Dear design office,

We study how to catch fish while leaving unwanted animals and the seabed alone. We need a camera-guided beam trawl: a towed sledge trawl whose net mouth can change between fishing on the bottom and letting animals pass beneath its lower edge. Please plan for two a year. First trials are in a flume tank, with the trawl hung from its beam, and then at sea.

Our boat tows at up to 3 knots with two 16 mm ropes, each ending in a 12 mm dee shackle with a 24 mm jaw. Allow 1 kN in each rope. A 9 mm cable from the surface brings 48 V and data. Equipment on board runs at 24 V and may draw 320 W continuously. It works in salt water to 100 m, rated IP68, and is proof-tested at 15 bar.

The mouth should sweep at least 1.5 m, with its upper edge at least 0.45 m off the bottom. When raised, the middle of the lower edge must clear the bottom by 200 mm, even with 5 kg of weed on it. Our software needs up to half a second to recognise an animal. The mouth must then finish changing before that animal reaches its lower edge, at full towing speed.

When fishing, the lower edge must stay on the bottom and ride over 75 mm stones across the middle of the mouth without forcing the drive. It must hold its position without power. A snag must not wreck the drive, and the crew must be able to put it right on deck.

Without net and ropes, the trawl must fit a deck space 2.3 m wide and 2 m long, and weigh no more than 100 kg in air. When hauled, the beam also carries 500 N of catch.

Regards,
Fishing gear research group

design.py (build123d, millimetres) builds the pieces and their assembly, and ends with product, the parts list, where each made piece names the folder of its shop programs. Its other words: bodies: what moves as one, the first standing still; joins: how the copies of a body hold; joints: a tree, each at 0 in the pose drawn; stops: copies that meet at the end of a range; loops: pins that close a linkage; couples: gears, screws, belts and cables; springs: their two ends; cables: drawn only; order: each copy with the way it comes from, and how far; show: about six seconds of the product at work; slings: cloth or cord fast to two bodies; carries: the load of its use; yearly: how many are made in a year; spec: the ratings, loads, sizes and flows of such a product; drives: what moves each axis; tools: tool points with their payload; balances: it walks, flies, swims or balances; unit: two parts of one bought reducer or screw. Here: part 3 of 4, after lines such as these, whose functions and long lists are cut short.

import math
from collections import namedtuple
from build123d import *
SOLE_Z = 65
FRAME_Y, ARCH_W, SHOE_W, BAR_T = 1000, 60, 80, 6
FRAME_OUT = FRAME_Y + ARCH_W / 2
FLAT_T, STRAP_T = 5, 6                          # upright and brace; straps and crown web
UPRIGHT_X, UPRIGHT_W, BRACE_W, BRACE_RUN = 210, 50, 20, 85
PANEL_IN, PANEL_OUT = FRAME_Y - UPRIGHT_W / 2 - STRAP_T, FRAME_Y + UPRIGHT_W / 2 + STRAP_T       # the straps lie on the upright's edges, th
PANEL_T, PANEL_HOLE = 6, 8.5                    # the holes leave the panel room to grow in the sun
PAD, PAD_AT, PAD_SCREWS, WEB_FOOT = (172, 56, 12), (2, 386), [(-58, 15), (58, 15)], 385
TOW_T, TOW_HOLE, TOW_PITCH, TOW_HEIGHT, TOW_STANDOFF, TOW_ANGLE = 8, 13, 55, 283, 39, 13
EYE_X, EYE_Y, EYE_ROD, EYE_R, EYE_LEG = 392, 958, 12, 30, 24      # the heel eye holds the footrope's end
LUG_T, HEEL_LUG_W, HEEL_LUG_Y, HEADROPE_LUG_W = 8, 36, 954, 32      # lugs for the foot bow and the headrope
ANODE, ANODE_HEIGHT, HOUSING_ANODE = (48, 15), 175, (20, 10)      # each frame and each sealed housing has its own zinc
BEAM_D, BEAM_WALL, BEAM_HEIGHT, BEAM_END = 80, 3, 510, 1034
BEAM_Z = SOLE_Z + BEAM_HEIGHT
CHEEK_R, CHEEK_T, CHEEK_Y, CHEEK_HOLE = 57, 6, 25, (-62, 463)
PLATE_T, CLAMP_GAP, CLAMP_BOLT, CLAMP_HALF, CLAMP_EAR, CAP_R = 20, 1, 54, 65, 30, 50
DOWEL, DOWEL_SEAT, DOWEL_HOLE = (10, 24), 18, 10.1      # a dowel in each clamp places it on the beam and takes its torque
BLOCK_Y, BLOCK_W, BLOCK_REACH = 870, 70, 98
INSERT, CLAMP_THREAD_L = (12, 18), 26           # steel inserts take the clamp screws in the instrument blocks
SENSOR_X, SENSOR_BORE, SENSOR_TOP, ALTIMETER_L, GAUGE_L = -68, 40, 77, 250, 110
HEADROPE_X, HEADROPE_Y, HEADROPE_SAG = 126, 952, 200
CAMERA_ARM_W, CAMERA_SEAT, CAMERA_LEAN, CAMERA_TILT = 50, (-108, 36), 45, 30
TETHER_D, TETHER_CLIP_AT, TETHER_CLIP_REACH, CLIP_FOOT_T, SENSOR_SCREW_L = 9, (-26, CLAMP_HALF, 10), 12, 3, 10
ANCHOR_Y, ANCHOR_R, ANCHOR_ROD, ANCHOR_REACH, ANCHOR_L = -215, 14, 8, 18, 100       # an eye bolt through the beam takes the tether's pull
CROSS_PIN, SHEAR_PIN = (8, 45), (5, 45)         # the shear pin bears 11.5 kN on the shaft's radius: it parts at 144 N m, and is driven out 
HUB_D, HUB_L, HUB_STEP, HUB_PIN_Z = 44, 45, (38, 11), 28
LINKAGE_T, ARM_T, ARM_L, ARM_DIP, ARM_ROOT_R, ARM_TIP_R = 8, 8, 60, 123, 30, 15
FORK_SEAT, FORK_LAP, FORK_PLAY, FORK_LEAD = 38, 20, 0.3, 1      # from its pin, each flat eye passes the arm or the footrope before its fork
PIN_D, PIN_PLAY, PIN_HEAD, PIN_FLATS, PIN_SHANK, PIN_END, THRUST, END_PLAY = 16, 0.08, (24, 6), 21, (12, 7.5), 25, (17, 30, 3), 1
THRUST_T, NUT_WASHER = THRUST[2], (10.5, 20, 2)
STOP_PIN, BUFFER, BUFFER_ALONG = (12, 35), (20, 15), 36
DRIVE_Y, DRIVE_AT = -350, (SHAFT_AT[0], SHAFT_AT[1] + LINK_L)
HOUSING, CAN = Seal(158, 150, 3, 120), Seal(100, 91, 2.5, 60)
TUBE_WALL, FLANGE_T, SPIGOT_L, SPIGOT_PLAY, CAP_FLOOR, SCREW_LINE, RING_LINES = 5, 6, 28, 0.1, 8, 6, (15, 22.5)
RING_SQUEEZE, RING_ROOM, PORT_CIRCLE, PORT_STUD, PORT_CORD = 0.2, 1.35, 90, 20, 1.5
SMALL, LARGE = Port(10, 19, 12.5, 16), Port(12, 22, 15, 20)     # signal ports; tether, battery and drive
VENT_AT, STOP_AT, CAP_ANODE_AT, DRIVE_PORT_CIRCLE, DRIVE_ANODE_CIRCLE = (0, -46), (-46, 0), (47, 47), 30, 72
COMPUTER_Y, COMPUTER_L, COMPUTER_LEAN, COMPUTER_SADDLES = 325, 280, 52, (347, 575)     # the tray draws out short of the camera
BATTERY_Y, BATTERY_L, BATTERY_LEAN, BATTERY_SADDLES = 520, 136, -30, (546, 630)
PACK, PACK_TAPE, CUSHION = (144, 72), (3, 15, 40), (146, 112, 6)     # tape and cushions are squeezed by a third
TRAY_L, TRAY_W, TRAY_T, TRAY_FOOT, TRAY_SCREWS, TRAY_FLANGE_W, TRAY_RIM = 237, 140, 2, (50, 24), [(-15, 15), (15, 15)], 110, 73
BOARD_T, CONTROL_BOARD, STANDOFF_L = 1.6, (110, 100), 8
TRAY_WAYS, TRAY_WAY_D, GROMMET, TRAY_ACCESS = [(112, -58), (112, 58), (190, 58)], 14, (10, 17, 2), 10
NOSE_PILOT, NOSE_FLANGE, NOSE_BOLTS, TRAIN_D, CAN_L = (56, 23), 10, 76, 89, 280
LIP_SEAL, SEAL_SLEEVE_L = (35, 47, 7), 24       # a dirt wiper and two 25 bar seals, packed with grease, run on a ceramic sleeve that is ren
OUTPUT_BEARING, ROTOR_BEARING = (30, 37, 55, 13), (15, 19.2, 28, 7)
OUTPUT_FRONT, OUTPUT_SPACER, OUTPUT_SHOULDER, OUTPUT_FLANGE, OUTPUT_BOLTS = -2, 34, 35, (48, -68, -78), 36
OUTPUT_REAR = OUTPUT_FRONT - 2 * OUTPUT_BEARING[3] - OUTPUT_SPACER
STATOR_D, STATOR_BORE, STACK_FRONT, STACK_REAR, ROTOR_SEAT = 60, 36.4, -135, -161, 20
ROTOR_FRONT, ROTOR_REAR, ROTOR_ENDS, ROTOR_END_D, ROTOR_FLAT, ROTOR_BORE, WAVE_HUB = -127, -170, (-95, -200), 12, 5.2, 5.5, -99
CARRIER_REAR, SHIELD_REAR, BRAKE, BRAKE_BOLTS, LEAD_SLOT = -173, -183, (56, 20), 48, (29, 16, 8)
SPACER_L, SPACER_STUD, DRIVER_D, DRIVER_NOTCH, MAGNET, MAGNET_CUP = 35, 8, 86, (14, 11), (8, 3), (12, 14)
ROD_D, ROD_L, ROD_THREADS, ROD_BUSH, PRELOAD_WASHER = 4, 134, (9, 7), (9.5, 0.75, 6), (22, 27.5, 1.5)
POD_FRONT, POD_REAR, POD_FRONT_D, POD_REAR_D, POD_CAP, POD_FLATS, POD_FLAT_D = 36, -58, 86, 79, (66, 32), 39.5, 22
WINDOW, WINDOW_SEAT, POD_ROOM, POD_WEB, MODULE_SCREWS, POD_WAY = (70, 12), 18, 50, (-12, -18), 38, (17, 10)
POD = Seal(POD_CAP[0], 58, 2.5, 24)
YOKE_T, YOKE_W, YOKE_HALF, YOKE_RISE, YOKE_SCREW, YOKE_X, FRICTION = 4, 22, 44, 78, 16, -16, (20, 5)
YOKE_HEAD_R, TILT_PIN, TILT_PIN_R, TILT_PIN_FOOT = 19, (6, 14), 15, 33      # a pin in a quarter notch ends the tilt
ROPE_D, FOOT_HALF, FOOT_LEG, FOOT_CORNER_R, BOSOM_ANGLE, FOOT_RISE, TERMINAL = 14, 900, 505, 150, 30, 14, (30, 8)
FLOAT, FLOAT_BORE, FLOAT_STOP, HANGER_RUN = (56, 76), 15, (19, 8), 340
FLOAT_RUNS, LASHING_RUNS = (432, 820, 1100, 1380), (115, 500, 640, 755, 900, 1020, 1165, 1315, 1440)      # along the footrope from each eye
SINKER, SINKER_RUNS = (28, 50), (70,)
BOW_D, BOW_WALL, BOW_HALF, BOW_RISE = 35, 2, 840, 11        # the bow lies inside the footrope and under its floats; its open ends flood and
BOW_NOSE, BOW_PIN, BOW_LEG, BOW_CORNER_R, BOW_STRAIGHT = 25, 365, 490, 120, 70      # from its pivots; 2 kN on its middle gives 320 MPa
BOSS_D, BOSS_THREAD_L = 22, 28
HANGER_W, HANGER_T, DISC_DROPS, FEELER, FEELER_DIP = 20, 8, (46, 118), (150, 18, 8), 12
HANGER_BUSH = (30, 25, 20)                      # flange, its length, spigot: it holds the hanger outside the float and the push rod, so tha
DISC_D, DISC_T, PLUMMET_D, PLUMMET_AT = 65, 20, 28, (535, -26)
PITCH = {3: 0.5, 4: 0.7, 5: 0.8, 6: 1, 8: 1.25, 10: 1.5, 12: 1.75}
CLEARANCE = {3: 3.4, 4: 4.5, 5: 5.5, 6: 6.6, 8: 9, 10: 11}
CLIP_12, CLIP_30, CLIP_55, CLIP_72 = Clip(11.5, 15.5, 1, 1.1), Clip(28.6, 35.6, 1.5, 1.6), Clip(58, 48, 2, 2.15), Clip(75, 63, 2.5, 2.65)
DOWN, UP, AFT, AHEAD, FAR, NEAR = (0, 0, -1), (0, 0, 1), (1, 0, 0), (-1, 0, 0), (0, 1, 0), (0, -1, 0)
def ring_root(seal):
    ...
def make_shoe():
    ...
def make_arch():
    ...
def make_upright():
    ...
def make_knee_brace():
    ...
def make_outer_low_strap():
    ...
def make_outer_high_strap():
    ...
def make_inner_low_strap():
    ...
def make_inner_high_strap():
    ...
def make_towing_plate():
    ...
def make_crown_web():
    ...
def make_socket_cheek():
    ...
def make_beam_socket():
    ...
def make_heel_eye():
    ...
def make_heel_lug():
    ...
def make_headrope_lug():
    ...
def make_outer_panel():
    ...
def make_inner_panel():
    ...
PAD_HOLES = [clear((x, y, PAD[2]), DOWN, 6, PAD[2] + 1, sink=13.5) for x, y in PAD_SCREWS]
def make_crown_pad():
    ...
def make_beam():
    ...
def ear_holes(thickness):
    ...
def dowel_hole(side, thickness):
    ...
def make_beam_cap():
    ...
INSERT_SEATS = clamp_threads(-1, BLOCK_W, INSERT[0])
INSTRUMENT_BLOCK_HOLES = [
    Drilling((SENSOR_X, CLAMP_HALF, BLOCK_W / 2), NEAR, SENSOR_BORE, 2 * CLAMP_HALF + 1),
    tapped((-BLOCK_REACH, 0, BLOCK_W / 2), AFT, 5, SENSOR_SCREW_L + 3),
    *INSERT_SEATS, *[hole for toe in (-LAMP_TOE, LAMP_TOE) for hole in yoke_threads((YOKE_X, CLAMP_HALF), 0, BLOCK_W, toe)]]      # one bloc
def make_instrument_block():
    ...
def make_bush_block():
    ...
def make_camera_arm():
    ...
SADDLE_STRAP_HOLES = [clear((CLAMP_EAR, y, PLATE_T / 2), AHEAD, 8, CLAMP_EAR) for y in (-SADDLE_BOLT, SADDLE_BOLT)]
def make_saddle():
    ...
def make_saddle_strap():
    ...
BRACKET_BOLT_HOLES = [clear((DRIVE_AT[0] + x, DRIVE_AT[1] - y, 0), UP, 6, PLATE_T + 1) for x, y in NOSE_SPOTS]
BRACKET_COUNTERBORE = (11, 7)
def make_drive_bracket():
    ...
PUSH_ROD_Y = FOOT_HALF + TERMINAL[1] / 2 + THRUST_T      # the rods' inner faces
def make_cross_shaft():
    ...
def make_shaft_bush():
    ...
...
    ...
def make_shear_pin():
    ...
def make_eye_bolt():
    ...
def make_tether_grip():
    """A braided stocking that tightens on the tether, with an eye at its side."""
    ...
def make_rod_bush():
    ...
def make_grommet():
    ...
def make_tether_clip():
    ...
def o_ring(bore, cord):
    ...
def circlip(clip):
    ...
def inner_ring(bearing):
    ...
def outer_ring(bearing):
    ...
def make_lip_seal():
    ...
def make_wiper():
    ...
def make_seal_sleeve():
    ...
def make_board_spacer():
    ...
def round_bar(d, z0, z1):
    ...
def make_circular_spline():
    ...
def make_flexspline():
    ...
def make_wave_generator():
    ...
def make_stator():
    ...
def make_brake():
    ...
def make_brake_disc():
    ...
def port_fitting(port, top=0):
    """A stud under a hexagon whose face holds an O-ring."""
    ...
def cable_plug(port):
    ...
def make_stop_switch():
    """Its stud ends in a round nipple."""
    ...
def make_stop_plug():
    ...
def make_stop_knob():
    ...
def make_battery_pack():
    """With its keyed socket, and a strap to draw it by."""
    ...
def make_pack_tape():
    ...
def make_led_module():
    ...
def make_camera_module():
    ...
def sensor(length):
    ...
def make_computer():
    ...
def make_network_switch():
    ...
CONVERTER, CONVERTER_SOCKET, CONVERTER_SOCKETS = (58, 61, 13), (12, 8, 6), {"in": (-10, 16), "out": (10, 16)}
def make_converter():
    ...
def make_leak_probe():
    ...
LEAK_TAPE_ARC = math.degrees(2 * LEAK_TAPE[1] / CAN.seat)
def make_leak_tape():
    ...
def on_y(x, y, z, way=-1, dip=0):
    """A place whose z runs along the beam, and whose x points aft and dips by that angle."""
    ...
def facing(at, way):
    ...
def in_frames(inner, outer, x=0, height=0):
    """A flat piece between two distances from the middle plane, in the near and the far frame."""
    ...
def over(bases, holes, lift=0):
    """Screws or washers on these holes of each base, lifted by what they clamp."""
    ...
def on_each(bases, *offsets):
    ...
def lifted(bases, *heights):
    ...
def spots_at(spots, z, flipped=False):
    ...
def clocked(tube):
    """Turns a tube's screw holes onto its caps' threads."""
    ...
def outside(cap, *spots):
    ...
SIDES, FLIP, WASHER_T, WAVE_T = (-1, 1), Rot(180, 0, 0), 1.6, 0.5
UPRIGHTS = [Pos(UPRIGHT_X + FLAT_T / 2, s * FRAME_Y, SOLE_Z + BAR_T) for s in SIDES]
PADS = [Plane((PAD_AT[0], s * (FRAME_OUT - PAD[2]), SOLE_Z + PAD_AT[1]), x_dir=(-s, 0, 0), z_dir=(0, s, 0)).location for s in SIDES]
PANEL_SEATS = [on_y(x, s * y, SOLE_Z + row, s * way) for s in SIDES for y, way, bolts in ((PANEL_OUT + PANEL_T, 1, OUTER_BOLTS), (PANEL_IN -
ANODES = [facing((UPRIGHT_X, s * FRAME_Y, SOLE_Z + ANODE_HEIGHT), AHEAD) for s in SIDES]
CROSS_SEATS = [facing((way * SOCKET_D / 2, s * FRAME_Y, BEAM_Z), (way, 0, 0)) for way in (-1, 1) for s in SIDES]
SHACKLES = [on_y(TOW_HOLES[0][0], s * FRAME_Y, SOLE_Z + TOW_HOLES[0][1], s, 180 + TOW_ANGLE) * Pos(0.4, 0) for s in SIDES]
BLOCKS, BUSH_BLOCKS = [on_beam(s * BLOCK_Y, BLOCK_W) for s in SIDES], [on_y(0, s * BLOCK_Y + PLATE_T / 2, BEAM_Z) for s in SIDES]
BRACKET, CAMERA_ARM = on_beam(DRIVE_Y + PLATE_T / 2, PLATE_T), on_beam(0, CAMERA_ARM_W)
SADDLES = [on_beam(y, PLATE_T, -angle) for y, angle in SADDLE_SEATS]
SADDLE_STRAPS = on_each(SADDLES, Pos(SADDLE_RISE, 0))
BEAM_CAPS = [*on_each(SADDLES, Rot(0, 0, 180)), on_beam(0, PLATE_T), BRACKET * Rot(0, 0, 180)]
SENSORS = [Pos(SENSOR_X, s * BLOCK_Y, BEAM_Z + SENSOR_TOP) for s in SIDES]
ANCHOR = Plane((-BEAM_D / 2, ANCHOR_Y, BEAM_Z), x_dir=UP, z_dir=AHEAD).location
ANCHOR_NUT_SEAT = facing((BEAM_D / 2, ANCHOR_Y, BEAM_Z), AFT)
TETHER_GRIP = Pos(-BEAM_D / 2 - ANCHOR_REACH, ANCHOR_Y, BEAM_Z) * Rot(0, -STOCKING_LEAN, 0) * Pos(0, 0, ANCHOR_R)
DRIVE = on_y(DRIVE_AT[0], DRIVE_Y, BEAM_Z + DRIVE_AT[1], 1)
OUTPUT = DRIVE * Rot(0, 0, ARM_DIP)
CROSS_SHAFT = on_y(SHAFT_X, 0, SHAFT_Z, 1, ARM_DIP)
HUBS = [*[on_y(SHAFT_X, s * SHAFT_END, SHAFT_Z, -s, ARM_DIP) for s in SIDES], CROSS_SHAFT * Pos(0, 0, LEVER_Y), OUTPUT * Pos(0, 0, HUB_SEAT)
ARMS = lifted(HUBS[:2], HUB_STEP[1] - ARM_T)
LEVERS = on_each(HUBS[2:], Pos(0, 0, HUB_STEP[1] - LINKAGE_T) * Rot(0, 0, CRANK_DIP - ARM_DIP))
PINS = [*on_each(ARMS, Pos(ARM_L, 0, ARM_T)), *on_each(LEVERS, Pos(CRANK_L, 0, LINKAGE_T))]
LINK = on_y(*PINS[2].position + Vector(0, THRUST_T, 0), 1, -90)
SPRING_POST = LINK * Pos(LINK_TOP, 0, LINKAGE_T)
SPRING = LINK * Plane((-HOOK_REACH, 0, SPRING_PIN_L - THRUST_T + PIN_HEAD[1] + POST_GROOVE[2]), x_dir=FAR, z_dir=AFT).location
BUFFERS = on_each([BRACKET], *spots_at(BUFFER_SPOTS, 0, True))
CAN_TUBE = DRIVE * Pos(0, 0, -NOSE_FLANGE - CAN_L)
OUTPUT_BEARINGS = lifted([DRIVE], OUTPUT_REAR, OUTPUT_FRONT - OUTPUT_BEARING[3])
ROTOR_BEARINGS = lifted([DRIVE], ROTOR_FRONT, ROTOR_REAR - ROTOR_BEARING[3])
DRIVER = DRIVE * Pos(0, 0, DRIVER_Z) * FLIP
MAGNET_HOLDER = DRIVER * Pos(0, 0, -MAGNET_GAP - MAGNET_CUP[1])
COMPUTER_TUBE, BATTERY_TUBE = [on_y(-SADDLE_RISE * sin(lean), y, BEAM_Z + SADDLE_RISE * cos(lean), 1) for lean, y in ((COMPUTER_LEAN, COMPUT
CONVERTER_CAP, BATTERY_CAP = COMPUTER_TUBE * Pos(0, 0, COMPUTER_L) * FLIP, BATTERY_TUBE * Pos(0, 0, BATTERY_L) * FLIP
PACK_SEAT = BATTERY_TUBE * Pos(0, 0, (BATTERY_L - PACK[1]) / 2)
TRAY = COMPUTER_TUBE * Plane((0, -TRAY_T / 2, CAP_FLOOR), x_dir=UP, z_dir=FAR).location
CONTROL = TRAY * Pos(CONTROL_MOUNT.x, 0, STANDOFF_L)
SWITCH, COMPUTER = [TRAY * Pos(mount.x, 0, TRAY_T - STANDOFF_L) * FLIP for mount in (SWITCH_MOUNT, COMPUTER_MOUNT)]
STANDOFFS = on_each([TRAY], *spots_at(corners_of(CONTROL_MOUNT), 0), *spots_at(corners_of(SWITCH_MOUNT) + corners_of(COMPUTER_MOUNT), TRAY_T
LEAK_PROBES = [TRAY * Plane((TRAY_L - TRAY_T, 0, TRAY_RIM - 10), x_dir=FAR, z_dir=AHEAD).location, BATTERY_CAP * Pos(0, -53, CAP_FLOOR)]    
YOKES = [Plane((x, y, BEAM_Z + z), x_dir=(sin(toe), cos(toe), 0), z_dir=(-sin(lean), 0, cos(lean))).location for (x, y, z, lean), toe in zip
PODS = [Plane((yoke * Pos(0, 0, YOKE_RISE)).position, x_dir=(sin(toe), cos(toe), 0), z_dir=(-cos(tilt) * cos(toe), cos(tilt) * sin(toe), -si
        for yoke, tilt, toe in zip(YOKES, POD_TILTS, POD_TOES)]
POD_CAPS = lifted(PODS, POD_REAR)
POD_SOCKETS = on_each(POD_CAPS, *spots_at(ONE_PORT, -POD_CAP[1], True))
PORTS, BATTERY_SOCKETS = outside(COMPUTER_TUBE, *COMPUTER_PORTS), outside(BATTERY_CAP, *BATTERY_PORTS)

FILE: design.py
(DRIVE_SOCKET,), (STOP_SWITCH,) = outside(CAN_TUBE, DRIVE_PORT), outside(CONVERTER_CAP, STOP_AT)
STOP_LEAD_PLUG = CONVERTER_CAP * Pos(*STOP_AT, PORT_STUD - FLANGE_T)
SOCKETS, POWER_SOCKETS = [*POD_SOCKETS, *[PORTS[k] for k in SIGNAL_PORTS]], [DRIVE_SOCKET, *BATTERY_SOCKETS, *[PORTS[k] for k in POWER_PORTS]]
VENTS = [*outside(CONVERTER_CAP, VENT_AT), *outside(BATTERY_TUBE, *ONE_PORT), *outside(CAN_TUBE, DRIVE_VENT)]
HOUSING_ANODES = [*over(PODS, [POD_ANODE_HOLE]), *over([CONVERTER_CAP, BATTERY_TUBE], CAP_ANODE), *over([CAN_TUBE], DRIVE_ANODES)]

STOP_RUNS = [run + side * (FLOAT[1] + FLOAT_STOP[1] + 1) / 2 for run in from_both_eyes(FLOAT_RUNS) for side in SIDES]
STROPS = [HEEL * Plane((0, s * EYE_Y, 0), x_dir=(STROP_RUN.X, s * STROP_RUN.Y, 0), z_dir=UP).location for s in SIDES]
HEEL_BOSSES, ROD_BOSSES = [[BOW * Plane((x, s * BOW_HALF, 0), x_dir=AFT, z_dir=(0, s, 0)).location for s in SIDES] for x in (0, BOW_PIN)]
HEEL_PINS, ROD_PINS = lifted(HEEL_BOSSES, HEEL_BOSS_L), lifted(ROD_BOSSES, ROD_BOSS_L)
HEEL_LUGS = [on_y(BOW.position.X, s * (HEEL_LUG_Y + LUG_T), BOW.position.Z, -s) for s in SIDES]
PUSH_RODS = [Plane((ARM_TIP.X, s * PUSH_ROD_Y, ARM_TIP.Z), x_dir=PUSH_ROD_RUN, z_dir=(0, s, 0)).location for s in SIDES]
PUSH_ROD_EYES = on_each(PUSH_RODS, Location(), Pos(PUSH_ROD_RUN.length, 0) * Rot(0, 0, 180))
HANGER = on_y(HANGER_TOP.X, -PUSH_ROD_Y - LINKAGE_T - HANGER_BUSH[1], HANGER_TOP.Z)
AXLE = HANGER * Pos(0, -HANGER_L, HANGER_T)
DISC_SEATS = [HANGER * Pos(0, -drop, HANGER_T + shim) for drop, shim in zip(DISC_DROPS, (0, FEELER[2]))]
DISC_BOLTS = [HANGER * Pos(0, -drop) * FLIP for drop in DISC_DROPS]
PIN_NUT_SEATS = [pin * Pos(0, 0, -t) * FLIP for pin, t in zip((*PINS, SPRING_POST, AXLE), (ARM_T, ARM_T, LINKAGE_T, LINKAGE_T, LINKAGE_T, HANGER_T))]
TETHER_CLIP = Pos((CAMERA_ARM * Pos(TETHER_CLIP_AT)).position)
HEADROPE_LUGS = [Pos(HEADROPE_X, s * HEADROPE_Y, BEAM_Z - LUG_T / 2) for s in SIDES]
PLUMMET = Pos(PLUMMET_AT[0], -FRAME_Y, SOLE_Z + PLUMMET_AT[1])

PLACES = {
    "Shoe": [on_y(0, s * (FRAME_OUT - SHOE_W / 2), SOLE_Z) for s in SIDES],
    "Arch": [on_y(0, s * FRAME_Y, SOLE_Z) for s in SIDES],
    "Upright": UPRIGHTS,
    "Knee brace": [Pos(UPRIGHT_X, s * FRAME_Y, SOLE_Z + BAR_T + BRACE_RUN) * Rot(0, 225, 0) * Rot(0, 0, 180) for s in SIDES],
    "Outer low strap": in_frames(PANEL_OUT - STRAP_T, PANEL_OUT),

    "Outer high strap": in_frames(PANEL_OUT - STRAP_T, PANEL_OUT),
    "Inner low strap": in_frames(PANEL_IN, PANEL_IN + STRAP_T),
    "Inner high strap": in_frames(PANEL_IN, PANEL_IN + STRAP_T),
    "Towing plate": in_frames(FRAME_Y - TOW_T / 2, FRAME_Y + TOW_T / 2),
    "Crown web": in_frames(FRAME_OUT - PAD[2] - STRAP_T, FRAME_OUT - PAD[2]),
    "Socket cheek": [on_y(0, s * FRAME_Y + y + CHEEK_T / 2, SOLE_Z) for s in SIDES for y in (-CHEEK_Y, CHEEK_Y)],
    "Beam socket": [on_y(0, s * BEAM_END, BEAM_Z, -s) for s in SIDES],
    "Heel eye": [on_y(EYE_X, s * EYE_Y, SOLE_Z + BAR_T) for s in SIDES],
    "Heel lug": HEEL_LUGS,
    "Headrope lug": HEADROPE_LUGS,
    "Outer panel": in_frames(PANEL_OUT, PANEL_OUT + PANEL_T),
    "Inner panel": in_frames(PANEL_IN - PANEL_T, PANEL_IN),
    "Panel washer": PANEL_SEATS,
    "Panel bolt": lifted(PANEL_SEATS, WASHER_T),
    "Crown pad": PADS,
    "Pad screw": over(PADS, PAD_HOLES, -0.03),
    "Anode": ANODES,
    "Anode bolt": lifted(ANODES, ANODE[1]),
    "Anode nut": on_each(ANODES, Pos(0, 0, -FLAT_T) * FLIP),
    "Beam": [on_y(0, 0, BEAM_Z)],
    "Cross bolt washer": CROSS_SEATS,
    "Cross bolt": lifted(CROSS_SEATS[:2], 2),
    "Cross bolt nut": lifted(CROSS_SEATS[2:], 2),
    "Shackle": SHACKLES,
    "Shackle pin": lifted(SHACKLES, SHACKLE_OUT),
    "Rope eye": SHACKLES,
    "Instrument block": BLOCKS,
    "Thread insert": over(BLOCKS, INSERT_SEATS, -INSERT[1]),
    "Bush block": BUSH_BLOCKS,
    "Camera arm": [CAMERA_ARM],
    "Drive bracket": [BRACKET],
    "Saddle": SADDLES,
    "Saddle strap": SADDLE_STRAPS,
    "Beam cap": BEAM_CAPS,
    "Dowel": over([*BUSH_BLOCKS, BRACKET], [dowel_hole(1, PLATE_T)], -DOWEL_SEAT) + over([CAMERA_ARM], [dowel_hole(-1, CAMERA_ARM_W)], -DOWEL_SEAT) + over(SADDLES, [dowel_hole(1, PLATE_T)], -DOWEL_SEAT),
    "Clamp screw": over(BEAM_CAPS + BUSH_BLOCKS, ear_holes(PLATE_T)) + over(SADDLE_STRAPS, SADDLE_STRAP_HOLES),
    "Altimeter": SENSORS[:1],
    "Depth gauge": SENSORS[1:],
    "Sensor set screw": over(BLOCKS, INSTRUMENT_BLOCK_HOLES[1:2], SENSOR_SCREW_L - (BLOCK_REACH + SENSOR_X - SENSOR_BORE / 2 + 0.15)),
    "Cross shaft": [CROSS_SHAFT],
    "Shaft bush": [*[on_y(SHAFT_X, s * (BLOCK_Y + PLATE_T / 2), SHAFT_Z, s) for s in SIDES], on_y(SHAFT_X, DRIVE_Y + PLATE_T, SHAFT_Z, 1)],       # a hub traps each flange
    "Hub": HUBS[:3],
    "Crank hub": HUBS[3:],
    "Cross pin": on_each(HUBS[:3], facing((0, -CROSS_PIN[1] / 2, HUB_PIN_Z), FAR)),
    "Shear pin": on_each(HUBS[3:], facing((0, -SHEAR_PIN[1] / 2, HUB_PIN_Z), FAR)),
    "Lift arm": ARMS,
    "Lever": LEVERS,
    "Link": [LINK],
    "Link spring": [SPRING],
    "Spring pin": PINS[2:3],
    "Spring post": [SPRING_POST],
    "Joint pin": [*PINS[:2], PINS[3], *HEEL_PINS],
    "Pivot bush": [*on_each(PUSH_RODS, Pos(0, 0, LINKAGE_T) * FLIP, Pos(PUSH_ROD_RUN.length, 0)), *HEEL_LUGS, LINK],
    "Thrust washer": [*lifted([AXLE], 0, THRUST_T + DISC_T + END_PLAY), PINS[3], *lifted([LINK], LINKAGE_T + END_PLAY)],
    "Pin washer": PIN_NUT_SEATS,
    "Pin nut": lifted(PIN_NUT_SEATS, NUT_WASHER[2]),
    "Stop pin": lifted(BUFFERS, -PLATE_T),
    "Buffer": BUFFERS,
    "Drive nose": [DRIVE],
    "Drive bolt": over([BRACKET], BRACKET_BOLT_HOLES, -BRACKET_COUNTERBORE[1]),
    "Lip seal": lifted([DRIVE], SEAL_SEAT, SEAL_SEAT + LIP_SEAL[2]),
    "Wiper": lifted([DRIVE], SEAL_SEAT + 2 * LIP_SEAL[2]),
    "Seal sleeve": lifted([OUTPUT], OUTPUT_FRONT + CLIP_30.t),
    "Output shaft": [OUTPUT],
    "Output bearing inner": OUTPUT_BEARINGS,
    "Output bearing outer": OUTPUT_BEARINGS,
    "Bearing spacer": lifted([DRIVE], OUTPUT_REAR + OUTPUT_BEARING[3]),
    "Shaft circlip": lifted([OUTPUT], OUTPUT_FRONT),
    "Bore circlip": lifted([DRIVE], OUTPUT_REAR - CLIP_55.t),
    "Flexspline": [OUTPUT],
    "Flexspline screw": over([OUTPUT], OUTPUT_HOLES[:-1], 5),
    "Circular spline": [DRIVE],
    "Wave generator": [DRIVE],
    "Wave circlip": [DRIVE * Pos(0, 0, WAVE_HUB) * Rot(0, 0, -90)],
    "Motor carrier": [DRIVE],
    "Carrier screw": on_each([DRIVE], *spots_at(GEAR_SPOTS, CARRIER_SCREW_SEAT, True)),
    "Stator": [DRIVE],
    "Rotor": lifted([DRIVE], STACK_REAR),
    "Rotor shaft": [DRIVE],
    "Rotor bearing inner": ROTOR_BEARINGS,
    "Rotor bearing outer": ROTOR_BEARINGS,
    "Preload washer": lifted(ROTOR_BEARINGS[1:], -PRELOAD_WASHER[2]),
    "Rod bush": lifted([DRIVE], ROTOR_ENDS[1]),
    "End shield": [DRIVE],
    "Shield screw": on_each([DRIVE], *spots_at(SHIELD_SPOTS, SHIELD_REAR, True)),
    "Brake": lifted([DRIVE], SHIELD_REAR),
    "Brake disc": lifted([DRIVE], SHIELD_REAR),
    "Brake screw": on_each([DRIVE], *spots_at(BRAKE_SPOTS, SHIELD_REAR - BRAKE[1], True)),
    "Encoder rod": lifted([MAGNET_HOLDER], 6),
    "Magnet cup": [MAGNET_HOLDER],
    "Encoder magnet": lifted([MAGNET_HOLDER], MAGNET_CUP[1] - MAGNET[1]),
    "Board spacer": on_each([DRIVE], *spots_at(DRIVER_HOLES, SHIELD_REAR, True)),
    "Driver board": [DRIVER],
    "M4 board screw": [*on_each([DRIVER], *spots_at(DRIVER_HOLES, BOARD_T)), *over([COMPUTER_TUBE], TRAY_THREADS, TRAY_T)],
    "Drive can": [clocked(CAN_TUBE)],
    "Drive cap": [CAN_TUBE],
    "Can O-ring": lifted([CAN_TUBE * Pos(0, 0, CAN_L) * FLIP, CAN_TUBE], *RING_LINES),
    "Computer tube": [clocked(COMPUTER_TUBE)],
    "Battery tube": [clocked(BATTERY_TUBE)],
    "Port cap": [COMPUTER_TUBE],
    "Converter cap": [CONVERTER_CAP],
    "Vent cap": [BATTERY_TUBE],
    "Battery cap": [BATTERY_CAP],
    "Housing O-ring": lifted([COMPUTER_TUBE, CONVERTER_CAP, BATTERY_TUBE, BATTERY_CAP], *RING_LINES),
    "Cap screw": [place for tube, seal, length in ((CAN_TUBE, CAN, CAN_L), (COMPUTER_TUBE, HOUSING, COMPUTER_L), (BATTERY_TUBE, HOUSING, BATTERY_L)) for place in over([clocked(tube)], tube_holes(seal, length), -0.02)],
    "Battery pack": [PACK_SEAT],
    "Pack tape": [BATTERY_TUBE * Pos(0, 0, (BATTERY_L - PACK_TAPE[2]) / 2) * Rot(0, 0, angle) for angle in range(45, 360, 90)],
    "Pack cushion": lifted([BATTERY_TUBE, BATTERY_CAP], SPIGOT_L),
    "Tray": [TRAY],
    "Grommet": on_each([TRAY], *spots_at(TRAY_WAYS, 0)),
    "Standoff": STANDOFFS,
    "M3 board screw": [*lifted(STANDOFFS, STANDOFF_L + BOARD_T), *over(PODS, POD_WEB_HOLES[:2], 2)],
    "Control board": [CONTROL],
    "Computer": [COMPUTER],
    "Network switch": [SWITCH],
    "Converter": lifted([CONVERTER_CAP], CAP_FLOOR),
    "Converter screw": over([CONVERTER_CAP], CONVERTER_THREADS, CONVERTER[2]),
    "Leak probe": LEAK_PROBES,
    "Leak tape": [DRIVE * Rot(0, 0, 90 - LEAK_TAPE_ARC / 2)],
    "Socket": SOCKETS,
    "Plug": SOCKETS,
    "Power socket": POWER_SOCKETS,
    "Power plug": POWER_SOCKETS,
    "Tether socket": [PORTS[TETHER_PORT]],
    "Tether plug": [PORTS[TETHER_PORT]],
    "Vent plug": VENTS,
    "Stop switch": [STOP_SWITCH],
    "Stop knob": [STOP_SWITCH],
    "Stop plug": [STOP_LEAD_PLUG],
    "Port O-ring": lifted([*SOCKETS, *VENTS, STOP_SWITCH], 0.4 * PORT_CORD),
    "Large port O-ring": lifted([*POWER_SOCKETS, PORTS[TETHER_PORT]], 0.4 * PORT_CORD),
    "Housing anode": HOUSING_ANODES,
    "Housing anode screw": lifted(HOUSING_ANODES, HOUSING_ANODE[1]),
    "Tether clip": [TETHER_CLIP],
    "Tether clip screw": lifted([TETHER_CLIP], CLIP_FOOT_T),
    "Eye bolt": [ANCHOR],
    "Eye bolt washer": [ANCHOR_NUT_SEAT],
    "Eye bolt nut": lifted([ANCHOR_NUT_SEAT], WASHER_T),
    "Tether grip": [TETHER_GRIP],
    "Yoke": YOKES,
    "Yoke screw": on_each(YOKES, *spots_at([(-YOKE_SCREW, 0), (YOKE_SCREW, 0)], YOKE_T)),
    "Lamp body": PODS[:2],
    "Camera body": PODS[2:],
    "Tilt pin": [pod * facing((TILT_PIN_FOOT, *tilt_pin_hole(lean).at[1:]), AFT) for pod, lean in zip(PODS, (0, 0, CAMERA_LEAN))],
    "Friction washer": over(PODS, POD_PIVOT_HOLES),
    "Pivot spring washer": over(PODS, POD_PIVOT_HOLES, YOKE_HALF + YOKE_T - POD_FLATS),
    "Pivot screw": over(PODS, POD_PIVOT_HOLES, YOKE_HALF + YOKE_T + WAVE_T - POD_FLATS),
    "Window": lifted(PODS, WINDOW_SEAT),
    "Window O-ring": lifted(PODS, WINDOW_SEAT + WINDOW[1] / 2),
    "Window circlip": lifted(PODS, WINDOW_SEAT + WINDOW[1]),
    "LED module": lifted(PODS[:2], POD_WEB[0]),
    "Camera module": lifted(PODS[2:], POD_WEB[0]),
    "Pod cap": POD_CAPS,
    "Pod O-ring": lifted(POD_CAPS, *POD_RINGS),
    "Pod screw": over(PODS, POD_SCREW_HOLES, -0.02),
    "Headrope": [HEADROPE],
    "Headrope screw": lifted(HEADROPE_LUGS, LUG_T + TERMINAL[1]),
    "Headrope nut": on_each(HEADROPE_LUGS, FLIP),
    "Footrope": [FOOTROPE],
    "Heel strop": STROPS,
    "Foot bow": [BOW],
    "Heel boss": HEEL_BOSSES,
    "Rod boss": ROD_BOSSES,
    "Push rod": on_each(PUSH_RODS, facing((FORK_SEAT, 0, LINKAGE_T / 2), AFT)),
    "Push rod eye": PUSH_ROD_EYES,
    "Rod pin": ROD_PINS[1:],
    "Float": [on_footrope(run) for run in from_both_eyes(FLOAT_RUNS)],
    "Float stop": [on_footrope(run) for run in STOP_RUNS],
    "Sinker": [on_footrope(run) for run in from_both_eyes(SINKER_RUNS)],
    "Hanger": [HANGER],
    "Hanger bush": [HANGER],
    "Hanger pin": ROD_PINS[:1],
    "Hanger disc": DISC_SEATS,
    "Feeler": [HANGER * Pos(0, -DISC_DROPS[1], HANGER_T) * Rot(0, 0, -FEELER_DIP)],
    "Disc bolt": DISC_BOLTS[:1],
    "Feeler bolt": DISC_BOLTS[1:],
    "Disc washer": lifted(DISC_SEATS, DISC_T),
    "Disc nut": lifted(DISC_SEATS, DISC_T + WASHER_T),
    "Roller pin": [AXLE],
    "Roller": lifted([AXLE], THRUST_T + END_PLAY / 2),
    "Plummet": [PLUMMET],
    "Net": [Location()],
}


if __name__ == "__main__":
    assembly = Compound(children=[
        *[at * piece for piece in [make_shoe()] for at in PLACES["Shoe"]],  # Shoe
        *[at * piece for piece in [make_arch()] for at in PLACES["Arch"]],  # Arch
        *[at * piece for piece in [make_upright()] for at in PLACES["Upright"]],  # Upright
        *[at * piece for piece in [make_knee_brace()] for at in PLACES["Knee brace"]],  # Knee brace
        *[at * piece for piece in [make_outer_low_strap()] for at in PLACES["Outer low strap"]],  # Outer low strap
        *[at * piece for piece in [make_outer_high_strap()] for at in PLACES["Outer high strap"]],  # Outer high strap
        *[at * piece for piece in [make_inner_low_strap()] for at in PLACES["Inner low strap"]],  # Inner low strap
        *[at * piece for piece in [make_inner_high_strap()] for at in PLACES["Inner high strap"]],  # Inner high strap
        *[at * piece for piece in [make_towing_plate()] for at in PLACES["Towing plate"]],  # Towing plate
        *[at * piece for piece in [make_crown_web()] for at in PLACES["Crown web"]],  # Crown web
        *[at * piece for piece in [make_socket_cheek()] for at in PLACES["Socket cheek"]],  # Socket cheek
        *[at * piece for piece in [make_beam_socket()] for at in PLACES["Beam socket"]],  # Beam socket
        *[at * piece for piece in [make_heel_eye()] for at in PLACES["Heel eye"]],  # Heel eye
        *[at * piece for piece in [make_heel_lug()] for at in PLACES["Heel lug"]],  # Heel lug
        *[at * piece for piece in [make_headrope_lug()] for at in PLACES["Headrope lug"]],  # Headrope lug
        *[at * piece for piece in [make_outer_panel()] for at in PLACES["Outer panel"]],  # Outer panel
        *[at * piece for piece in [make_inner_panel()] for at in PLACES["Inner panel"]],  # Inner panel
        *[at * piece for piece in [washer(6.4, 18, WASHER_T)] for at in PLACES["Panel washer"]],  # Panel washer
        *[at * piece for piece in [hex_bolt(6, 14)] for at in PLACES["Panel bolt"]],  # Panel bolt
        *[at * piece for piece in [make_crown_pad()] for at in PLACES["Crown pad"]],  # Crown pad
        *[at * piece for piece in [countersunk_screw(6, 20)] for at in PLACES["Pad screw"]],  # Pad screw
        *[at * piece for piece in [washer(CLEARANCE[8], *ANODE)] for at in PLACES["Anode"]],  # Anode
        *[at * piece for piece in [hex_bolt(8, 35)] for at in PLACES["Anode bolt"]],  # Anode bolt
        *[at * piece for piece in [nut(8, 6.8, 2.4)] for at in PLACES["Anode nut"]],  # Anode nut
        *[at * piece for piece in [make_beam()] for at in PLACES["Beam"]],  # Beam
        *[at * piece for piece in [washer(*NUT_WASHER)] for at in PLACES["Cross bolt washer"]],  # Cross bolt washer
        *[at * piece for piece in [hex_bolt(10, 120)] for at in PLACES["Cross bolt"]],  # Cross bolt
        *[at * piece for piece in [nut(10, 8.4, 3)] for at in PLACES["Cross bolt nut"]],  # Cross bolt nut
        *[at * piece for piece in [make_shackle()] for at in PLACES["Shackle"]],  # Shackle
        *[at * piece for piece in [make_shackle_pin()] for at in PLACES["Shackle pin"]],  # Shackle pin
        *[at * piece for piece in [make_rope_eye()] for at in PLACES["Rope eye"]],  # Rope eye
        *[at * piece for piece in [make_instrument_block()] for at in PLACES["Instrument block"]],  # Instrument block
        *[at * piece for piece in [washer(8, *INSERT)] for at in PLACES["Thread insert"]],  # Thread insert
        *[at * piece for piece in [make_bush_block()] for at in PLACES["Bush block"]],  # Bush block
        *[at * piece for piece in [make_camera_arm()] for at in PLACES["Camera arm"]],  # Camera arm
        *[at * piece for piece in [make_drive_bracket()] for at in PLACES["Drive bracket"]],  # Drive bracket
        *[at * piece for piece in [make_saddle()] for at in PLACES["Saddle"]],  # Saddle
        *[at * piece for piece in [make_saddle_strap()] for at in PLACES["Saddle strap"]],  # Saddle strap
        *[at * piece for piece in [make_beam_cap()] for at in PLACES["Beam cap"]],  # Beam cap
        *[at * piece for piece in [grooved_pin(*DOWEL)] for at in PLACES["Dowel"]],  # Dowel
        *[at * piece for piece in [cap_screw(8, 55)] for at in PLACES["Clamp screw"]],  # Clamp screw
        *[at * piece for piece in [sensor(ALTIMETER_L)] for at in PLACES["Altimeter"]],  # Altimeter
        *[at * piece for piece in [sensor(GAUGE_L)] for at in PLACES["Depth gauge"]],  # Depth gauge
        *[at * piece for piece in [set_screw(5, SENSOR_SCREW_L)] for at in PLACES["Sensor set screw"]],  # Sensor set screw
        *[at * piece for piece in [make_cross_shaft()] for at in PLACES["Cross shaft"]],  # Cross shaft
        *[at * piece for piece in [make_shaft_bush()] for at in PLACES["Shaft bush"]],  # Shaft bush
        *[at * piece for piece in [make_hub()] for at in PLACES["Hub"]],  # Hub
        *[at * piece for piece in [make_crank_hub()] for at in PLACES["Crank hub"]],  # Crank hub
        *[at * piece for piece in [grooved_pin(*CROSS_PIN)] for at in PLACES["Cross pin"]],  # Cross pin
        *[at * piece for piece in [make_shear_pin()] for at in PLACES["Shear pin"]],  # Shear pin
        *[at * piece for piece in [make_lift_arm()] for at in PLACES["Lift arm"]],  # Lift arm
        *[at * piece for piece in [make_lever()] for at in PLACES["Lever"]],  # Lever
        *[at * piece for piece in [make_link()] for at in PLACES["Link"]],  # Link
        *[at * piece for piece in [make_link_spring()] for at in PLACES["Link spring"]],  # Link spring
        *[at * piece for piece in [make_spring_pin()] for at in PLACES["Spring pin"]],  # Spring pin
        *[at * piece for piece in [make_spring_post()] for at in PLACES["Spring post"]],  # Spring post
        *[at * piece for piece in [make_joint_pin()] for at in PLACES["Joint pin"]],  # Joint pin
        *[at * piece for piece in [make_pivot_bush()] for at in PLACES["Pivot bush"]],  # Pivot bush
        *[at * piece for piece in [washer(*THRUST)] for at in PLACES["Thrust washer"]],  # Thrust washer
        *[at * piece for piece in [washer(*NUT_WASHER)] for at in PLACES["Pin washer"]],  # Pin washer
        *[at * piece for piece in [nut(10, 8.4, 3)] for at in PLACES["Pin nut"]],  # Pin nut
        *[at * piece for piece in [grooved_pin(*STOP_PIN)] for at in PLACES["Stop pin"]],  # Stop pin
        *[at * piece for piece in [washer(STOP_PIN[0], *BUFFER)] for at in PLACES["Buffer"]],  # Buffer
        *[at * piece for piece in [make_drive_nose()] for at in PLACES["Drive nose"]],  # Drive nose
        *[at * piece for piece in [cap_screw(6, 25)] for at in PLACES["Drive bolt"]],  # Drive bolt
        *[at * piece for piece in [make_lip_seal()] for at in PLACES["Lip seal"]],  # Lip seal
        *[at * piece for piece in [make_wiper()] for at in PLACES["Wiper"]],  # Wiper
        *[at * piece for piece in [make_seal_sleeve()] for at in PLACES["Seal sleeve"]],  # Seal sleeve
        *[at * piece for piece in [make_output_shaft()] for at in PLACES["Output shaft"]],  # Output shaft
        *[at * piece for piece in [inner_ring(OUTPUT_BEARING)] for at in PLACES["Output bearing inner"]],  # Output bearing inner
        *[at * piece for piece in [outer_ring(OUTPUT_BEARING)] for at in PLACES["Output bearing outer"]],  # Output bearing outer
        *[at * piece for piece in [make_bearing_spacer()] for at in PLACES["Bearing spacer"]],  # Bearing spacer
        *[at * piece for piece in [circlip(CLIP_30)] for at in PLACES["Shaft circlip"]],  # Shaft circlip
        *[at * piece for piece in [circlip(CLIP_55)] for at in PLACES["Bore circlip"]],  # Bore circlip
        *[at * piece for piece in [make_flexspline()] for at in PLACES["Flexspline"]],  # Flexspline
        *[at * piece for piece in [cap_screw(6, 14)] for at in PLACES["Flexspline screw"]],  # Flexspline screw
        *[at * piece for piece in [make_circular_spline()] for at in PLACES["Circular spline"]],  # Circular spline
        *[at * piece for piece in [make_wave_generator()] for at in PLACES["Wave generator"]],  # Wave generator
        *[at * piece for piece in [circlip(CLIP_12)] for at in PLACES["Wave circlip"]],  # Wave circlip

        *[at * piece for piece in [make_motor_carrier()] for at in PLACES["Motor carrier"]],  # Motor carrier
        *[at * piece for piece in [cap_screw(4, 30)] for at in PLACES["Carrier screw"]],  # Carrier screw
        *[at * piece for piece in [make_stator()] for at in PLACES["Stator"]],  # Stator
        *[at * piece for piece in [washer(ROTOR_SEAT, STATOR_BORE - 0.8, STACK_FRONT - STACK_REAR)] for at in PLACES["Rotor"]],  # Rotor
        *[at * piece for piece in [make_rotor_shaft()] for at in PLACES["Rotor shaft"]],  # Rotor shaft
        *[at * piece for piece in [inner_ring(ROTOR_BEARING)] for at in PLACES["Rotor bearing inner"]],  # Rotor bearing inner
        *[at * piece for piece in [outer_ring(ROTOR_BEARING)] for at in PLACES["Rotor bearing outer"]],  # Rotor bearing outer
        *[at * piece for piece in [washer(*PRELOAD_WASHER)] for at in PLACES["Preload washer"]],  # Preload washer
        *[at * piece for piece in [make_rod_bush()] for at in PLACES["Rod bush"]],  # Rod bush
        *[at * piece for piece in [make_end_shield()] for at in PLACES["End shield"]],  # End shield
        *[at * piece for piece in [cap_screw(4, 20)] for at in PLACES["Shield screw"]],  # Shield screw
        *[at * piece for piece in [make_brake()] for at in PLACES["Brake"]],  # Brake
        *[at * piece for piece in [make_brake_disc()] for at in PLACES["Brake disc"]],  # Brake disc
        *[at * piece for piece in [cap_screw(3, 25)] for at in PLACES["Brake screw"]],  # Brake screw
        *[at * piece for piece in [make_encoder_rod()] for at in PLACES["Encoder rod"]],  # Encoder rod
        *[at * piece for piece in [make_magnet_cup()] for at in PLACES["Magnet cup"]],  # Magnet cup
        *[at * piece for piece in [round_bar(MAGNET[0], 0, MAGNET[1])] for at in PLACES["Encoder magnet"]],  # Encoder magnet
        *[at * piece for piece in [make_board_spacer()] for at in PLACES["Board spacer"]],  # Board spacer
        *[at * piece for piece in [make_driver_board()] for at in PLACES["Driver board"]],  # Driver board
        *[at * piece for piece in [pan_screw(4, 8)] for at in PLACES["M4 board screw"]],  # M4 board screw
        *[at * piece for piece in [make_drive_can()] for at in PLACES["Drive can"]],  # Drive can
        *[at * piece for piece in [make_drive_cap()] for at in PLACES["Drive cap"]],  # Drive cap
        *[at * piece for piece in [o_ring(ring_root(CAN), CAN.cord)] for at in PLACES["Can O-ring"]],  # Can O-ring
        *[at * piece for piece in [make_computer_tube()] for at in PLACES["Computer tube"]],  # Computer tube
        *[at * piece for piece in [make_battery_tube()] for at in PLACES["Battery tube"]],  # Battery tube
        *[at * piece for piece in [make_port_cap()] for at in PLACES["Port cap"]],  # Port cap
        *[at * piece for piece in [make_converter_cap()] for at in PLACES["Converter cap"]],  # Converter cap
        *[at * piece for piece in [make_vent_cap()] for at in PLACES["Vent cap"]],  # Vent cap
        *[at * piece for piece in [make_battery_cap()] for at in PLACES["Battery cap"]],  # Battery cap
        *[at * piece for piece in [o_ring(ring_root(HOUSING), HOUSING.cord)] for at in PLACES["Housing O-ring"]],  # Housing O-ring
        *[at * piece for piece in [countersunk_screw(4, 12)] for at in PLACES["Cap screw"]],  # Cap screw
        *[at * piece for piece in [make_battery_pack()] for at in PLACES["Battery pack"]],  # Battery pack
        *[at * piece for piece in [make_pack_tape()] for at in PLACES["Pack tape"]],  # Pack tape
        *[at * piece for piece in [make_pack_cushion()] for at in PLACES["Pack cushion"]],  # Pack cushion
        *[at * piece for piece in [make_tray()] for at in PLACES["Tray"]],  # Tray
        *[at * piece for piece in [make_grommet()] for at in PLACES["Grommet"]],  # Grommet
        *[at * piece for piece in [washer(3, 4.2, STANDOFF_L)] for at in PLACES["Standoff"]],  # Standoff
        *[at * piece for piece in [pan_screw(3, 8)] for at in PLACES["M3 board screw"]],  # M3 board screw
        *[at * piece for piece in [make_control_board()] for at in PLACES["Control board"]],  # Control board
        *[at * piece for piece in [make_computer()] for at in PLACES["Computer"]],  # Computer
        *[at * piece for piece in [make_network_switch()] for at in PLACES["Network switch"]],  # Network switch
        *[at * piece for piece in [make_converter()] for at in PLACES["Converter"]],  # Converter
        *[at * piece for piece in [cap_screw(3, 20)] for at in PLACES["Converter screw"]],  # Converter screw
        *[at * piece for piece in [make_leak_probe()] for at in PLACES["Leak probe"]],  # Leak probe
        *[at * piece for piece in [make_leak_tape()] for at in PLACES["Leak tape"]],  # Leak tape
        *[at * piece for piece in [port_fitting(SMALL, 22)] for at in PLACES["Socket"]],  # Socket
        *[at * piece for piece in [cable_plug(SMALL)] for at in PLACES["Plug"]],  # Plug
        *[at * piece for piece in [port_fitting(LARGE, 22)] for at in PLACES["Power socket"]],  # Power socket
        *[at * piece for piece in [cable_plug(LARGE)] for at in PLACES["Power plug"]],  # Power plug
        *[at * piece for piece in [port_fitting(LARGE, 22)] for at in PLACES["Tether socket"]],  # Tether socket
        *[at * piece for piece in [cable_plug(LARGE)] for at in PLACES["Tether plug"]],  # Tether plug
        *[at * piece for piece in [port_fitting(SMALL)] for at in PLACES["Vent plug"]],  # Vent plug
        *[at * piece for piece in [make_stop_switch()] for at in PLACES["Stop switch"]],  # Stop switch
        *[at * piece for piece in [make_stop_knob()] for at in PLACES["Stop knob"]],  # Stop knob
        *[at * piece for piece in [make_stop_plug()] for at in PLACES["Stop plug"]],  # Stop plug
        *[at * piece for piece in [o_ring(SMALL.ring, PORT_CORD)] for at in PLACES["Port O-ring"]],  # Port O-ring
        *[at * piece for piece in [o_ring(LARGE.ring, PORT_CORD)] for at in PLACES["Large port O-ring"]],  # Large port O-ring
        *[at * piece for piece in [washer(CLEARANCE[5], *HOUSING_ANODE)] for at in PLACES["Housing anode"]],  # Housing anode
        *[at * piece for piece in [cap_screw(5, 16)] for at in PLACES["Housing anode screw"]],  # Housing anode screw
        *[at * piece for piece in [make_tether_clip()] for at in PLACES["Tether clip"]],  # Tether clip
        *[at * piece for piece in [cap_screw(6, 16)] for at in PLACES["Tether clip screw"]],  # Tether clip screw
        *[at * piece for piece in [make_eye_bolt()] for at in PLACES["Eye bolt"]],  # Eye bolt
        *[at * piece for piece in [washer(8.4, 16, WASHER_T)] for at in PLACES["Eye bolt washer"]],  # Eye bolt washer
        *[at * piece for piece in [nut(8, 6.8, 2.4)] for at in PLACES["Eye bolt nut"]],  # Eye bolt nut
        *[at * piece for piece in [make_tether_grip()] for at in PLACES["Tether grip"]],  # Tether grip
        *[at * piece for piece in [make_yoke()] for at in PLACES["Yoke"]],  # Yoke
        *[at * piece for piece in [cap_screw(6, 16)] for at in PLACES["Yoke screw"]],  # Yoke screw
        *[at * piece for piece in [make_lamp_body()] for at in PLACES["Lamp body"]],  # Lamp body
        *[at * piece for piece in [make_camera_body()] for at in PLACES["Camera body"]],  # Camera body
        *[at * piece for piece in [grooved_pin(*TILT_PIN)] for at in PLACES["Tilt pin"]],  # Tilt pin
        *[at * piece for piece in [make_friction_washer()] for at in PLACES["Friction washer"]],  # Friction washer
        *[at * piece for piece in [washer(6.4, 12, WAVE_T)] for at in PLACES["Pivot spring washer"]],  # Pivot spring washer
        *[at * piece for piece in [hex_bolt(6, 16)] for at in PLACES["Pivot screw"]],  # Pivot screw
        *[at * piece for piece in [make_window()] for at in PLACES["Window"]],  # Window
        *[at * piece for piece in [o_ring(ring_root(GLASS), GLASS.cord)] for at in PLACES["Window O-ring"]],  # Window O-ring
        *[at * piece for piece in [circlip(CLIP_72)] for at in PLACES["Window circlip"]],  # Window circlip
        *[at * piece for piece in [make_led_module()] for at in PLACES["LED module"]],  # LED module
        *[at * piece for piece in [make_camera_module()] for at in PLACES["Camera module"]],  # Camera module
        *[at * piece for piece in [make_pod_cap()] for at in PLACES["Pod cap"]],  # Pod cap
        *[at * piece for piece in [o_ring(ring_root(POD), POD.cord)] for at in PLACES["Pod O-ring"]],  # Pod O-ring
        *[at * piece for piece in [countersunk_screw(4, 20)] for at in PLACES["Pod screw"]],  # Pod screw
        *[at * piece for piece in [make_headrope()] for at in PLACES["Headrope"]],  # Headrope
        *[at * piece for piece in [hex_bolt(8, 30)] for at in PLACES["Headrope screw"]],  # Headrope screw
        *[at * piece for piece in [nut(8, 6.8, 2.4)] for at in PLACES["Headrope nut"]],  # Headrope nut
        *[at * piece for piece in [make_footrope()] for at in PLACES["Footrope"]],  # Footrope
        *[at * piece for piece in [make_heel_strop()] for at in PLACES["Heel strop"]],  # Heel strop
        *[at * piece for piece in [make_foot_bow()] for at in PLACES["Foot bow"]],  # Foot bow
        *[at * piece for piece in [make_heel_boss()] for at in PLACES["Heel boss"]],  # Heel boss
        *[at * piece for piece in [make_rod_boss()] for at in PLACES["Rod boss"]],  # Rod boss
        *[at * piece for piece in [make_push_rod()] for at in PLACES["Push rod"]],  # Push rod
        *[at * piece for piece in [make_push_rod_eye()] for at in PLACES["Push rod eye"]],  # Push rod eye
        *[at * piece for piece in [make_rod_pin()] for at in PLACES["Rod pin"]],  # Rod pin
        *[at * piece for piece in [make_float()] for at in PLACES["Float"]],  # Float
        *[at * piece for piece in [make_float_stop()] for at in PLACES["Float stop"]],  # Float stop
        *[at * piece for piece in [make_sinker()] for at in PLACES["Sinker"]],  # Sinker
        *[at * piece for piece in [make_hanger()] for at in PLACES["Hanger"]],  # Hanger
        *[at * piece for piece in [make_hanger_bush()] for at in PLACES["Hanger bush"]],  # Hanger bush
        *[at * piece for piece in [make_hanger_pin()] for at in PLACES["Hanger pin"]],  # Hanger pin
        *[at * piece for piece in [make_hanger_disc()] for at in PLACES["Hanger disc"]],  # Hanger disc
        *[at * piece for piece in [make_feeler()] for at in PLACES["Feeler"]],  # Feeler
        *[at * piece for piece in [hex_bolt(8, 40)] for at in PLACES["Disc bolt"]],  # Disc bolt
        *[at * piece for piece in [hex_bolt(8, 50)] for at in PLACES["Feeler bolt"]],  # Feeler bolt
        *[at * piece for piece in [washer(8.4, 16, WASHER_T)] for at in PLACES["Disc washer"]],  # Disc washer
        *[at * piece for piece in [nut(8, 6.8, 2.4)] for at in PLACES["Disc nut"]],  # Disc nut
        *[at * piece for piece in [make_roller_pin()] for at in PLACES["Roller pin"]],  # Roller pin
        *[at * piece for piece in [make_roller()] for at in PLACES["Roller"]],  # Roller
        *[at * piece for piece in [make_plummet()] for at in PLACES["Plummet"]],  # Plummet
        *[at * piece for piece in [make_net()] for at in PLACES["Net"]],  # Net
    ])


# ---- The product
def copies(name, *numbers):
    return [f"{name}-{n}" for n in numbers or range(1, len(PLACES[name]) + 1)]


def every(*names):
    return [copy for name in names for copy in copies(name)]


def share(name, parts, k):
    """The numbers of the k-th of so many equal shares of a piece's copies."""
    count = len(PLACES[name]) // parts
    return range(k * count + 1, (k + 1) * count + 1)


def point(place, *spot):
    return [round(v, 2) for v in (place * Pos(*spot or (0, 0, 0))).position]


def heading(place, way):
    return [round(v, 5) + 0 for v in (place * Pos(*way)).position - place.position]


def made(name, material, finish, **more):
    return {name: {"folder": name.lower().replace(" ", "_"), "material": material, "finish": finish, **more}}


def bought(name, title, material="stainless steel 316", finish="stainless steel", **more):
    return {name: {"bought": title, "material": material, "finish": finish, **more}}


def thread(male, d, start, end, pitch=None):
    return {"male": male, "d": d, "pitch": pitch or PITCH[d], "from": list(start), "to": list(end)}


def stud(port):
    return thread(True, port.thread, (0, 0, 0), (0, 0, -PORT_STUD))


def connector(socket, plug, port, pins, colour):
    sleeve = port.sleeve, (0, 0, 8), (0, 0, 22), 1.5
    return {**bought(socket, f"subsea bulkhead socket M{port.thread}, {pins}", INOX, "#a8905c stainless steel", grams=35 if port is SMALL else 50, threads=[stud(port), thread(True, *sleeve)]),
            **bought(plug, f"subsea cable plug with locking sleeve and moulded relief, {pins}", ACETAL, colour, grams=20 if port is SMALL else 28, threads=[thread(False, *sleeve)])}


STEEL, HOOP_STEEL, INOX, ALLOY, ACETAL = "mild steel S235", "structural steel S355", "stainless steel 316", "aluminium 6061-T6", "acetal (POM)"
BROWN, BLACK, DARK, PLAIN, JET = "#5a4631 paint", "#17191b anodised aluminium", "#3d4448 paint", "aluminium", "#141617 plastic"
YELLOW, RUBBER, HEMP, GREEN, WEED = "#f2d90a plastic", "black rubber", "#d9bf8c fabric", "#1fa653 fabric", "#12401f paint"
WELDED = ["Shoe", "Arch", "Upright", "Knee brace", "Outer low strap", "Outer high strap", "Inner low strap", "Inner high strap", "Towing plate", "Crown web", "Socket cheek", "Beam socket", "Heel eye",
          "Heel lug", "Headrope lug"]
PIN_THREADS = [thread(True, 10, (0, 0, -PIN_RELIEF[1]), (0, 0, -PIN_END))]
GEAR_SET, MOTOR = "strain wave reducer set, size 25, 100:1", "frameless brushless motor 60 x 26, 24 V 250 W, 0.12 N m/A, 0.5 ohm, with Hall sensors"
HOLDING_BRAKE = "spring-applied brake 24 V 6 W, 1.5 N m"
STOP_UNIT = "subsea rotary stop switch M10 with detents, a red knob and a keyed M5 socket, 30 V 1 A"
STANDARD = {    # stainless A4; screws without a lock nut go in with thread lock
    "Panel bolt": "ISO4017 M6x14", "Pad screw": "ISO10642 M6x20", "Anode bolt": "ISO4017 M8x35", "Anode nut": "ISO7040 M8", "Cross bolt washer": "ISO7089 M10",
    "Cross bolt": "ISO4017 M10x120", "Cross bolt nut": "ISO7040 M10", "Clamp screw": "ISO4762 M8x55", "Sensor set screw": "ISO4026 M5x10", "Pin washer": "ISO7089 M10",
    "Pin nut": "ISO7040 M10", "Drive bolt": "ISO4762 M6x25", "Brake screw": "ISO4762 M3x25", "M4 board screw": "ISO7045 M4x8", "Cap screw": "ISO10642 M4x12",
    "Standoff": "STANDOFF M3x8", "M3 board screw": "ISO7045 M3x8", "Yoke screw": "ISO4762 M6x16", "Tether clip screw": "ISO4762 M6x16", "Pivot spring washer": "DIN137 M6",
    "Pivot screw": "ISO4017 M6x16", "Pod screw": "ISO10642 M4x20", "Headrope screw": "ISO4017 M8x30", "Disc bolt": "ISO4017 M8x40", "Feeler bolt": "ISO4017 M8x50",
    "Disc washer": "ISO7089 M8", "Disc nut": "ISO7040 M8", "Panel washer": "large washer ISO 7093 M6", "Headrope nut": "ISO7040 M8", "Shield screw": "ISO4762 M4x20",
    "Converter screw": "ISO4762 M3x20", "Housing anode screw": "ISO4762 M5x16", "Eye bolt washer": "ISO7089 M8", "Eye bolt nut": "ISO7040 M8",
    "Shear pin": "coiled spring pin ISO 8750 5 x 45", "Dowel": "half-length grooved pin ISO 8745 10 x 24",
    **{name: f"grooved pin ISO 8740 {d} x {length}" for name, (d, length) in (("Stop pin", STOP_PIN), ("Tilt pin", TILT_PIN), ("Cross pin", CROSS_PIN))}}
GEAR_SCREWS = {"Flexspline screw": "ISO4762 M6x14", "Carrier screw": "ISO4762 M4x30"}       # class 12.9, in the dry: each ring holds 270 N m by friction
O_RINGS = {"Can O-ring": (ring_root(CAN), CAN.cord), "Housing O-ring": (ring_root(HOUSING), HOUSING.cord), "Port O-ring": (SMALL.ring, PORT_CORD),
           "Large port O-ring": (LARGE.ring, PORT_CORD), "Window O-ring": (ring_root(GLASS), GLASS.cord), "Pod O-ring": (ring_root(POD), POD.cord)}
CIRCLIPS = {"Shaft circlip": "DIN 471 30", "Wave circlip": "DIN 471 12", "Bore circlip": "DIN 472 55", "Window circlip": "DIN 472 72"}

PIECES = [
    *[made(name, HOOP_STEEL if name in ("Shoe", "Arch") else STEEL, BROWN) for name in WELDED],
    made("Foot bow", HOOP_STEEL, WEED), made("Push rod", STEEL, WEED), made("Push rod eye", STEEL, WEED),
    *[made(name, HOOP_STEEL, WEED, threads=[thread(False, 10, (0, 0, reach - PIN_SHANK[1] - 2), (0, 0, reach - BOSS_THREAD_L))]) for name, reach in (("Heel boss", HEEL_BOSS_L), ("Rod boss", ROD_BOSS_L))],
    made("Outer panel", "HDPE", YELLOW), made("Inner panel", "HDPE", YELLOW), made("Crown pad", "HDPE", "#f1ede0 plastic"), made("Beam", ALLOY, DARK),
    *[made(name, ACETAL, JET) for name in ("Instrument block", "Camera arm", "Saddle", "Saddle strap", "Pod cap", "Hanger disc", "Hanger bush", "Pivot bush", "Roller")],
    *[made(name, ALLOY, BLACK) for name in ("Bush block", "Drive bracket", "Beam cap", "Drive nose", "Drive can", "Drive cap", "Computer tube", "Battery tube", "Port cap", "Converter cap", "Vent cap", "Battery cap")],
    *[made(name, INOX, "stainless steel") for name in ("Cross shaft", "Hub", "Crank hub", "Lift arm", "Lever", "Hanger", "Rotor shaft", "Bearing spacer", "Yoke")],
    *[made(name, INOX, "stainless steel", threads=PIN_THREADS) for name in ("Joint pin", "Spring pin", "Spring post", "Rod pin", "Hanger pin", "Roller pin")],
    made("Link spring", "stainless steel 304", "stainless steel"),
    made("Encoder rod", INOX, "stainless steel", threads=[thread(True, ROD_D, (0, 0, -ROD_L), (0, 0, ROD_THREADS[0] - ROD_L)), thread(True, ROD_D, (0, 0, 0), (0, 0, -ROD_THREADS[1]))]),
    made("Output shaft", INOX, "stainless steel", threads=[thread(False, ROD_D, OUTPUT_HOLES[-1].at, (0, 0, OUTPUT_HOLES[-1].at[2] + OUTPUT_HOLES[-1].tap_depth))]),
    made("Magnet cup", ALLOY, PLAIN, threads=[thread(False, ROD_D, (0, 0, 0), (0, 0, MAGNET_CUP[1] - MAGNET[1]))]),
    made("Link", "phosphor bronze", "bronze"), made("Shaft bush", ACETAL, "white plastic"),
    *[made(name, ALLOY, PLAIN) for name in ("Motor carrier", "End shield")], made("Tray", "aluminium 5052-H32", PLAIN),
    made("Lamp body", ALLOY, "aluminium"), made("Camera body", ALLOY, BLACK), made("Window", "acrylic", "clear"),
    made("Friction washer", "rubber EPDM", RUBBER), made("Feeler", "rubber EPDM", RUBBER), made("Pack cushion", "foam", "dark grey foam"),
    made("Driver board", "FR4", "green"), made("Control board", "FR4", "green"),
    *[bought(name, title) for name, title in STANDARD.items()],
    *[bought(name, title, "alloy steel 42CrMo4", "blackened steel") for name, title in GEAR_SCREWS.items()],
    *[bought(name, f"ORING {bore:g}x{cord}", "rubber NBR", RUBBER) for name, (bore, cord) in O_RINGS.items()],
    *[bought(name, f"circlip {size}", "stainless spring steel 301", flexible=True) for name, size in CIRCLIPS.items()],
    *[bought(f"Rotor bearing {ring}", "BEARING 6902", "bearing steel 100Cr6", "steel") for ring in ("inner", "outer")],
    *[bought(f"Output bearing {ring}", "ball bearing 6006, 30 x 55 x 13", "bearing steel 100Cr6", "steel", grams=grams) for ring, grams in (("inner", 40), ("outer", 76))],
    bought("Thrust washer", "NYLON M16", "PA6", "white plastic"), bought("Encoder magnet", "MAGNET 8x3", "neodymium", "nickel"),     # poled across its diameter
    bought("Preload washer", "bearing preload wave washer 22 x 27.5, 2.5 high when free", "spring steel", "steel", grams=1),
    bought("Rod bush", "flanged polymer plain bush 4 x 5.5 x 6", "PA6", "grey plastic"), bought("Grommet", "grommet for a 14 hole in 2 sheet", "rubber EPDM", RUBBER),
    bought("Tether clip", "rubber-lined P-clip for 9 mm cable", grams=7), bought("Pack tape", "self-adhesive foam tape 3 x 15, 40 long", "foam", "dark grey foam"),
    bought("Eye bolt", "collared eye bolt M8 x 100", threads=[thread(True, 8, (0, 0, 30 - ANCHOR_L), (0, 0, -ANCHOR_L))]),
    bought("Tether grip", "aramid cable stocking for 9 mm cable, with an offset eye that is hitched on, 5 kN", "fabric", "black fabric", grams=25),
    bought("Housing anode", "zinc disc anode 20 x 10", "zinc", "zinc"),
    bought("Anode", "zinc disc anode 48 x 15", "zinc", "zinc"), bought("Buffer", "rubber buffer sleeve 12 x 20 x 15", "rubber EPDM", RUBBER),
    bought("Lip seal", "rotary shaft seal 35x47x7, high-pressure type with back-up ring, 25 bar", "rubber NBR", RUBBER, grams=8), bought("Wiper", "dirt wiper 35x47x7 in a stainless case", "TPU", "blue rubber", grams=9),
    bought("Seal sleeve", "zirconia shaft sleeve 30 x 35 x 24, lapped", "ceramic", "white ceramic", grams=36),
    bought("Thread insert", "solid threaded insert M8 in M12, 18 long", threads=[thread(male, d, (0, 0, 0), (0, 0, INSERT[1])) for male, d in ((True, INSERT[0]), (False, 8))]),
    bought("Board spacer", "hexagon spacer M4 x 35, male-female, stud 8", threads=[thread(True, 4, (0, 0, 0), (0, 0, -SPACER_STUD)), thread(False, 4, (0, 0, SPACER_L), (0, 0, SPACER_L - 9))]),
    *[bought(name, GEAR_SET, "alloy steel 42CrMo4", "steel", grams=grams) for name, grams in (("Circular spline", 180), ("Flexspline", 100), ("Wave generator", 140))],
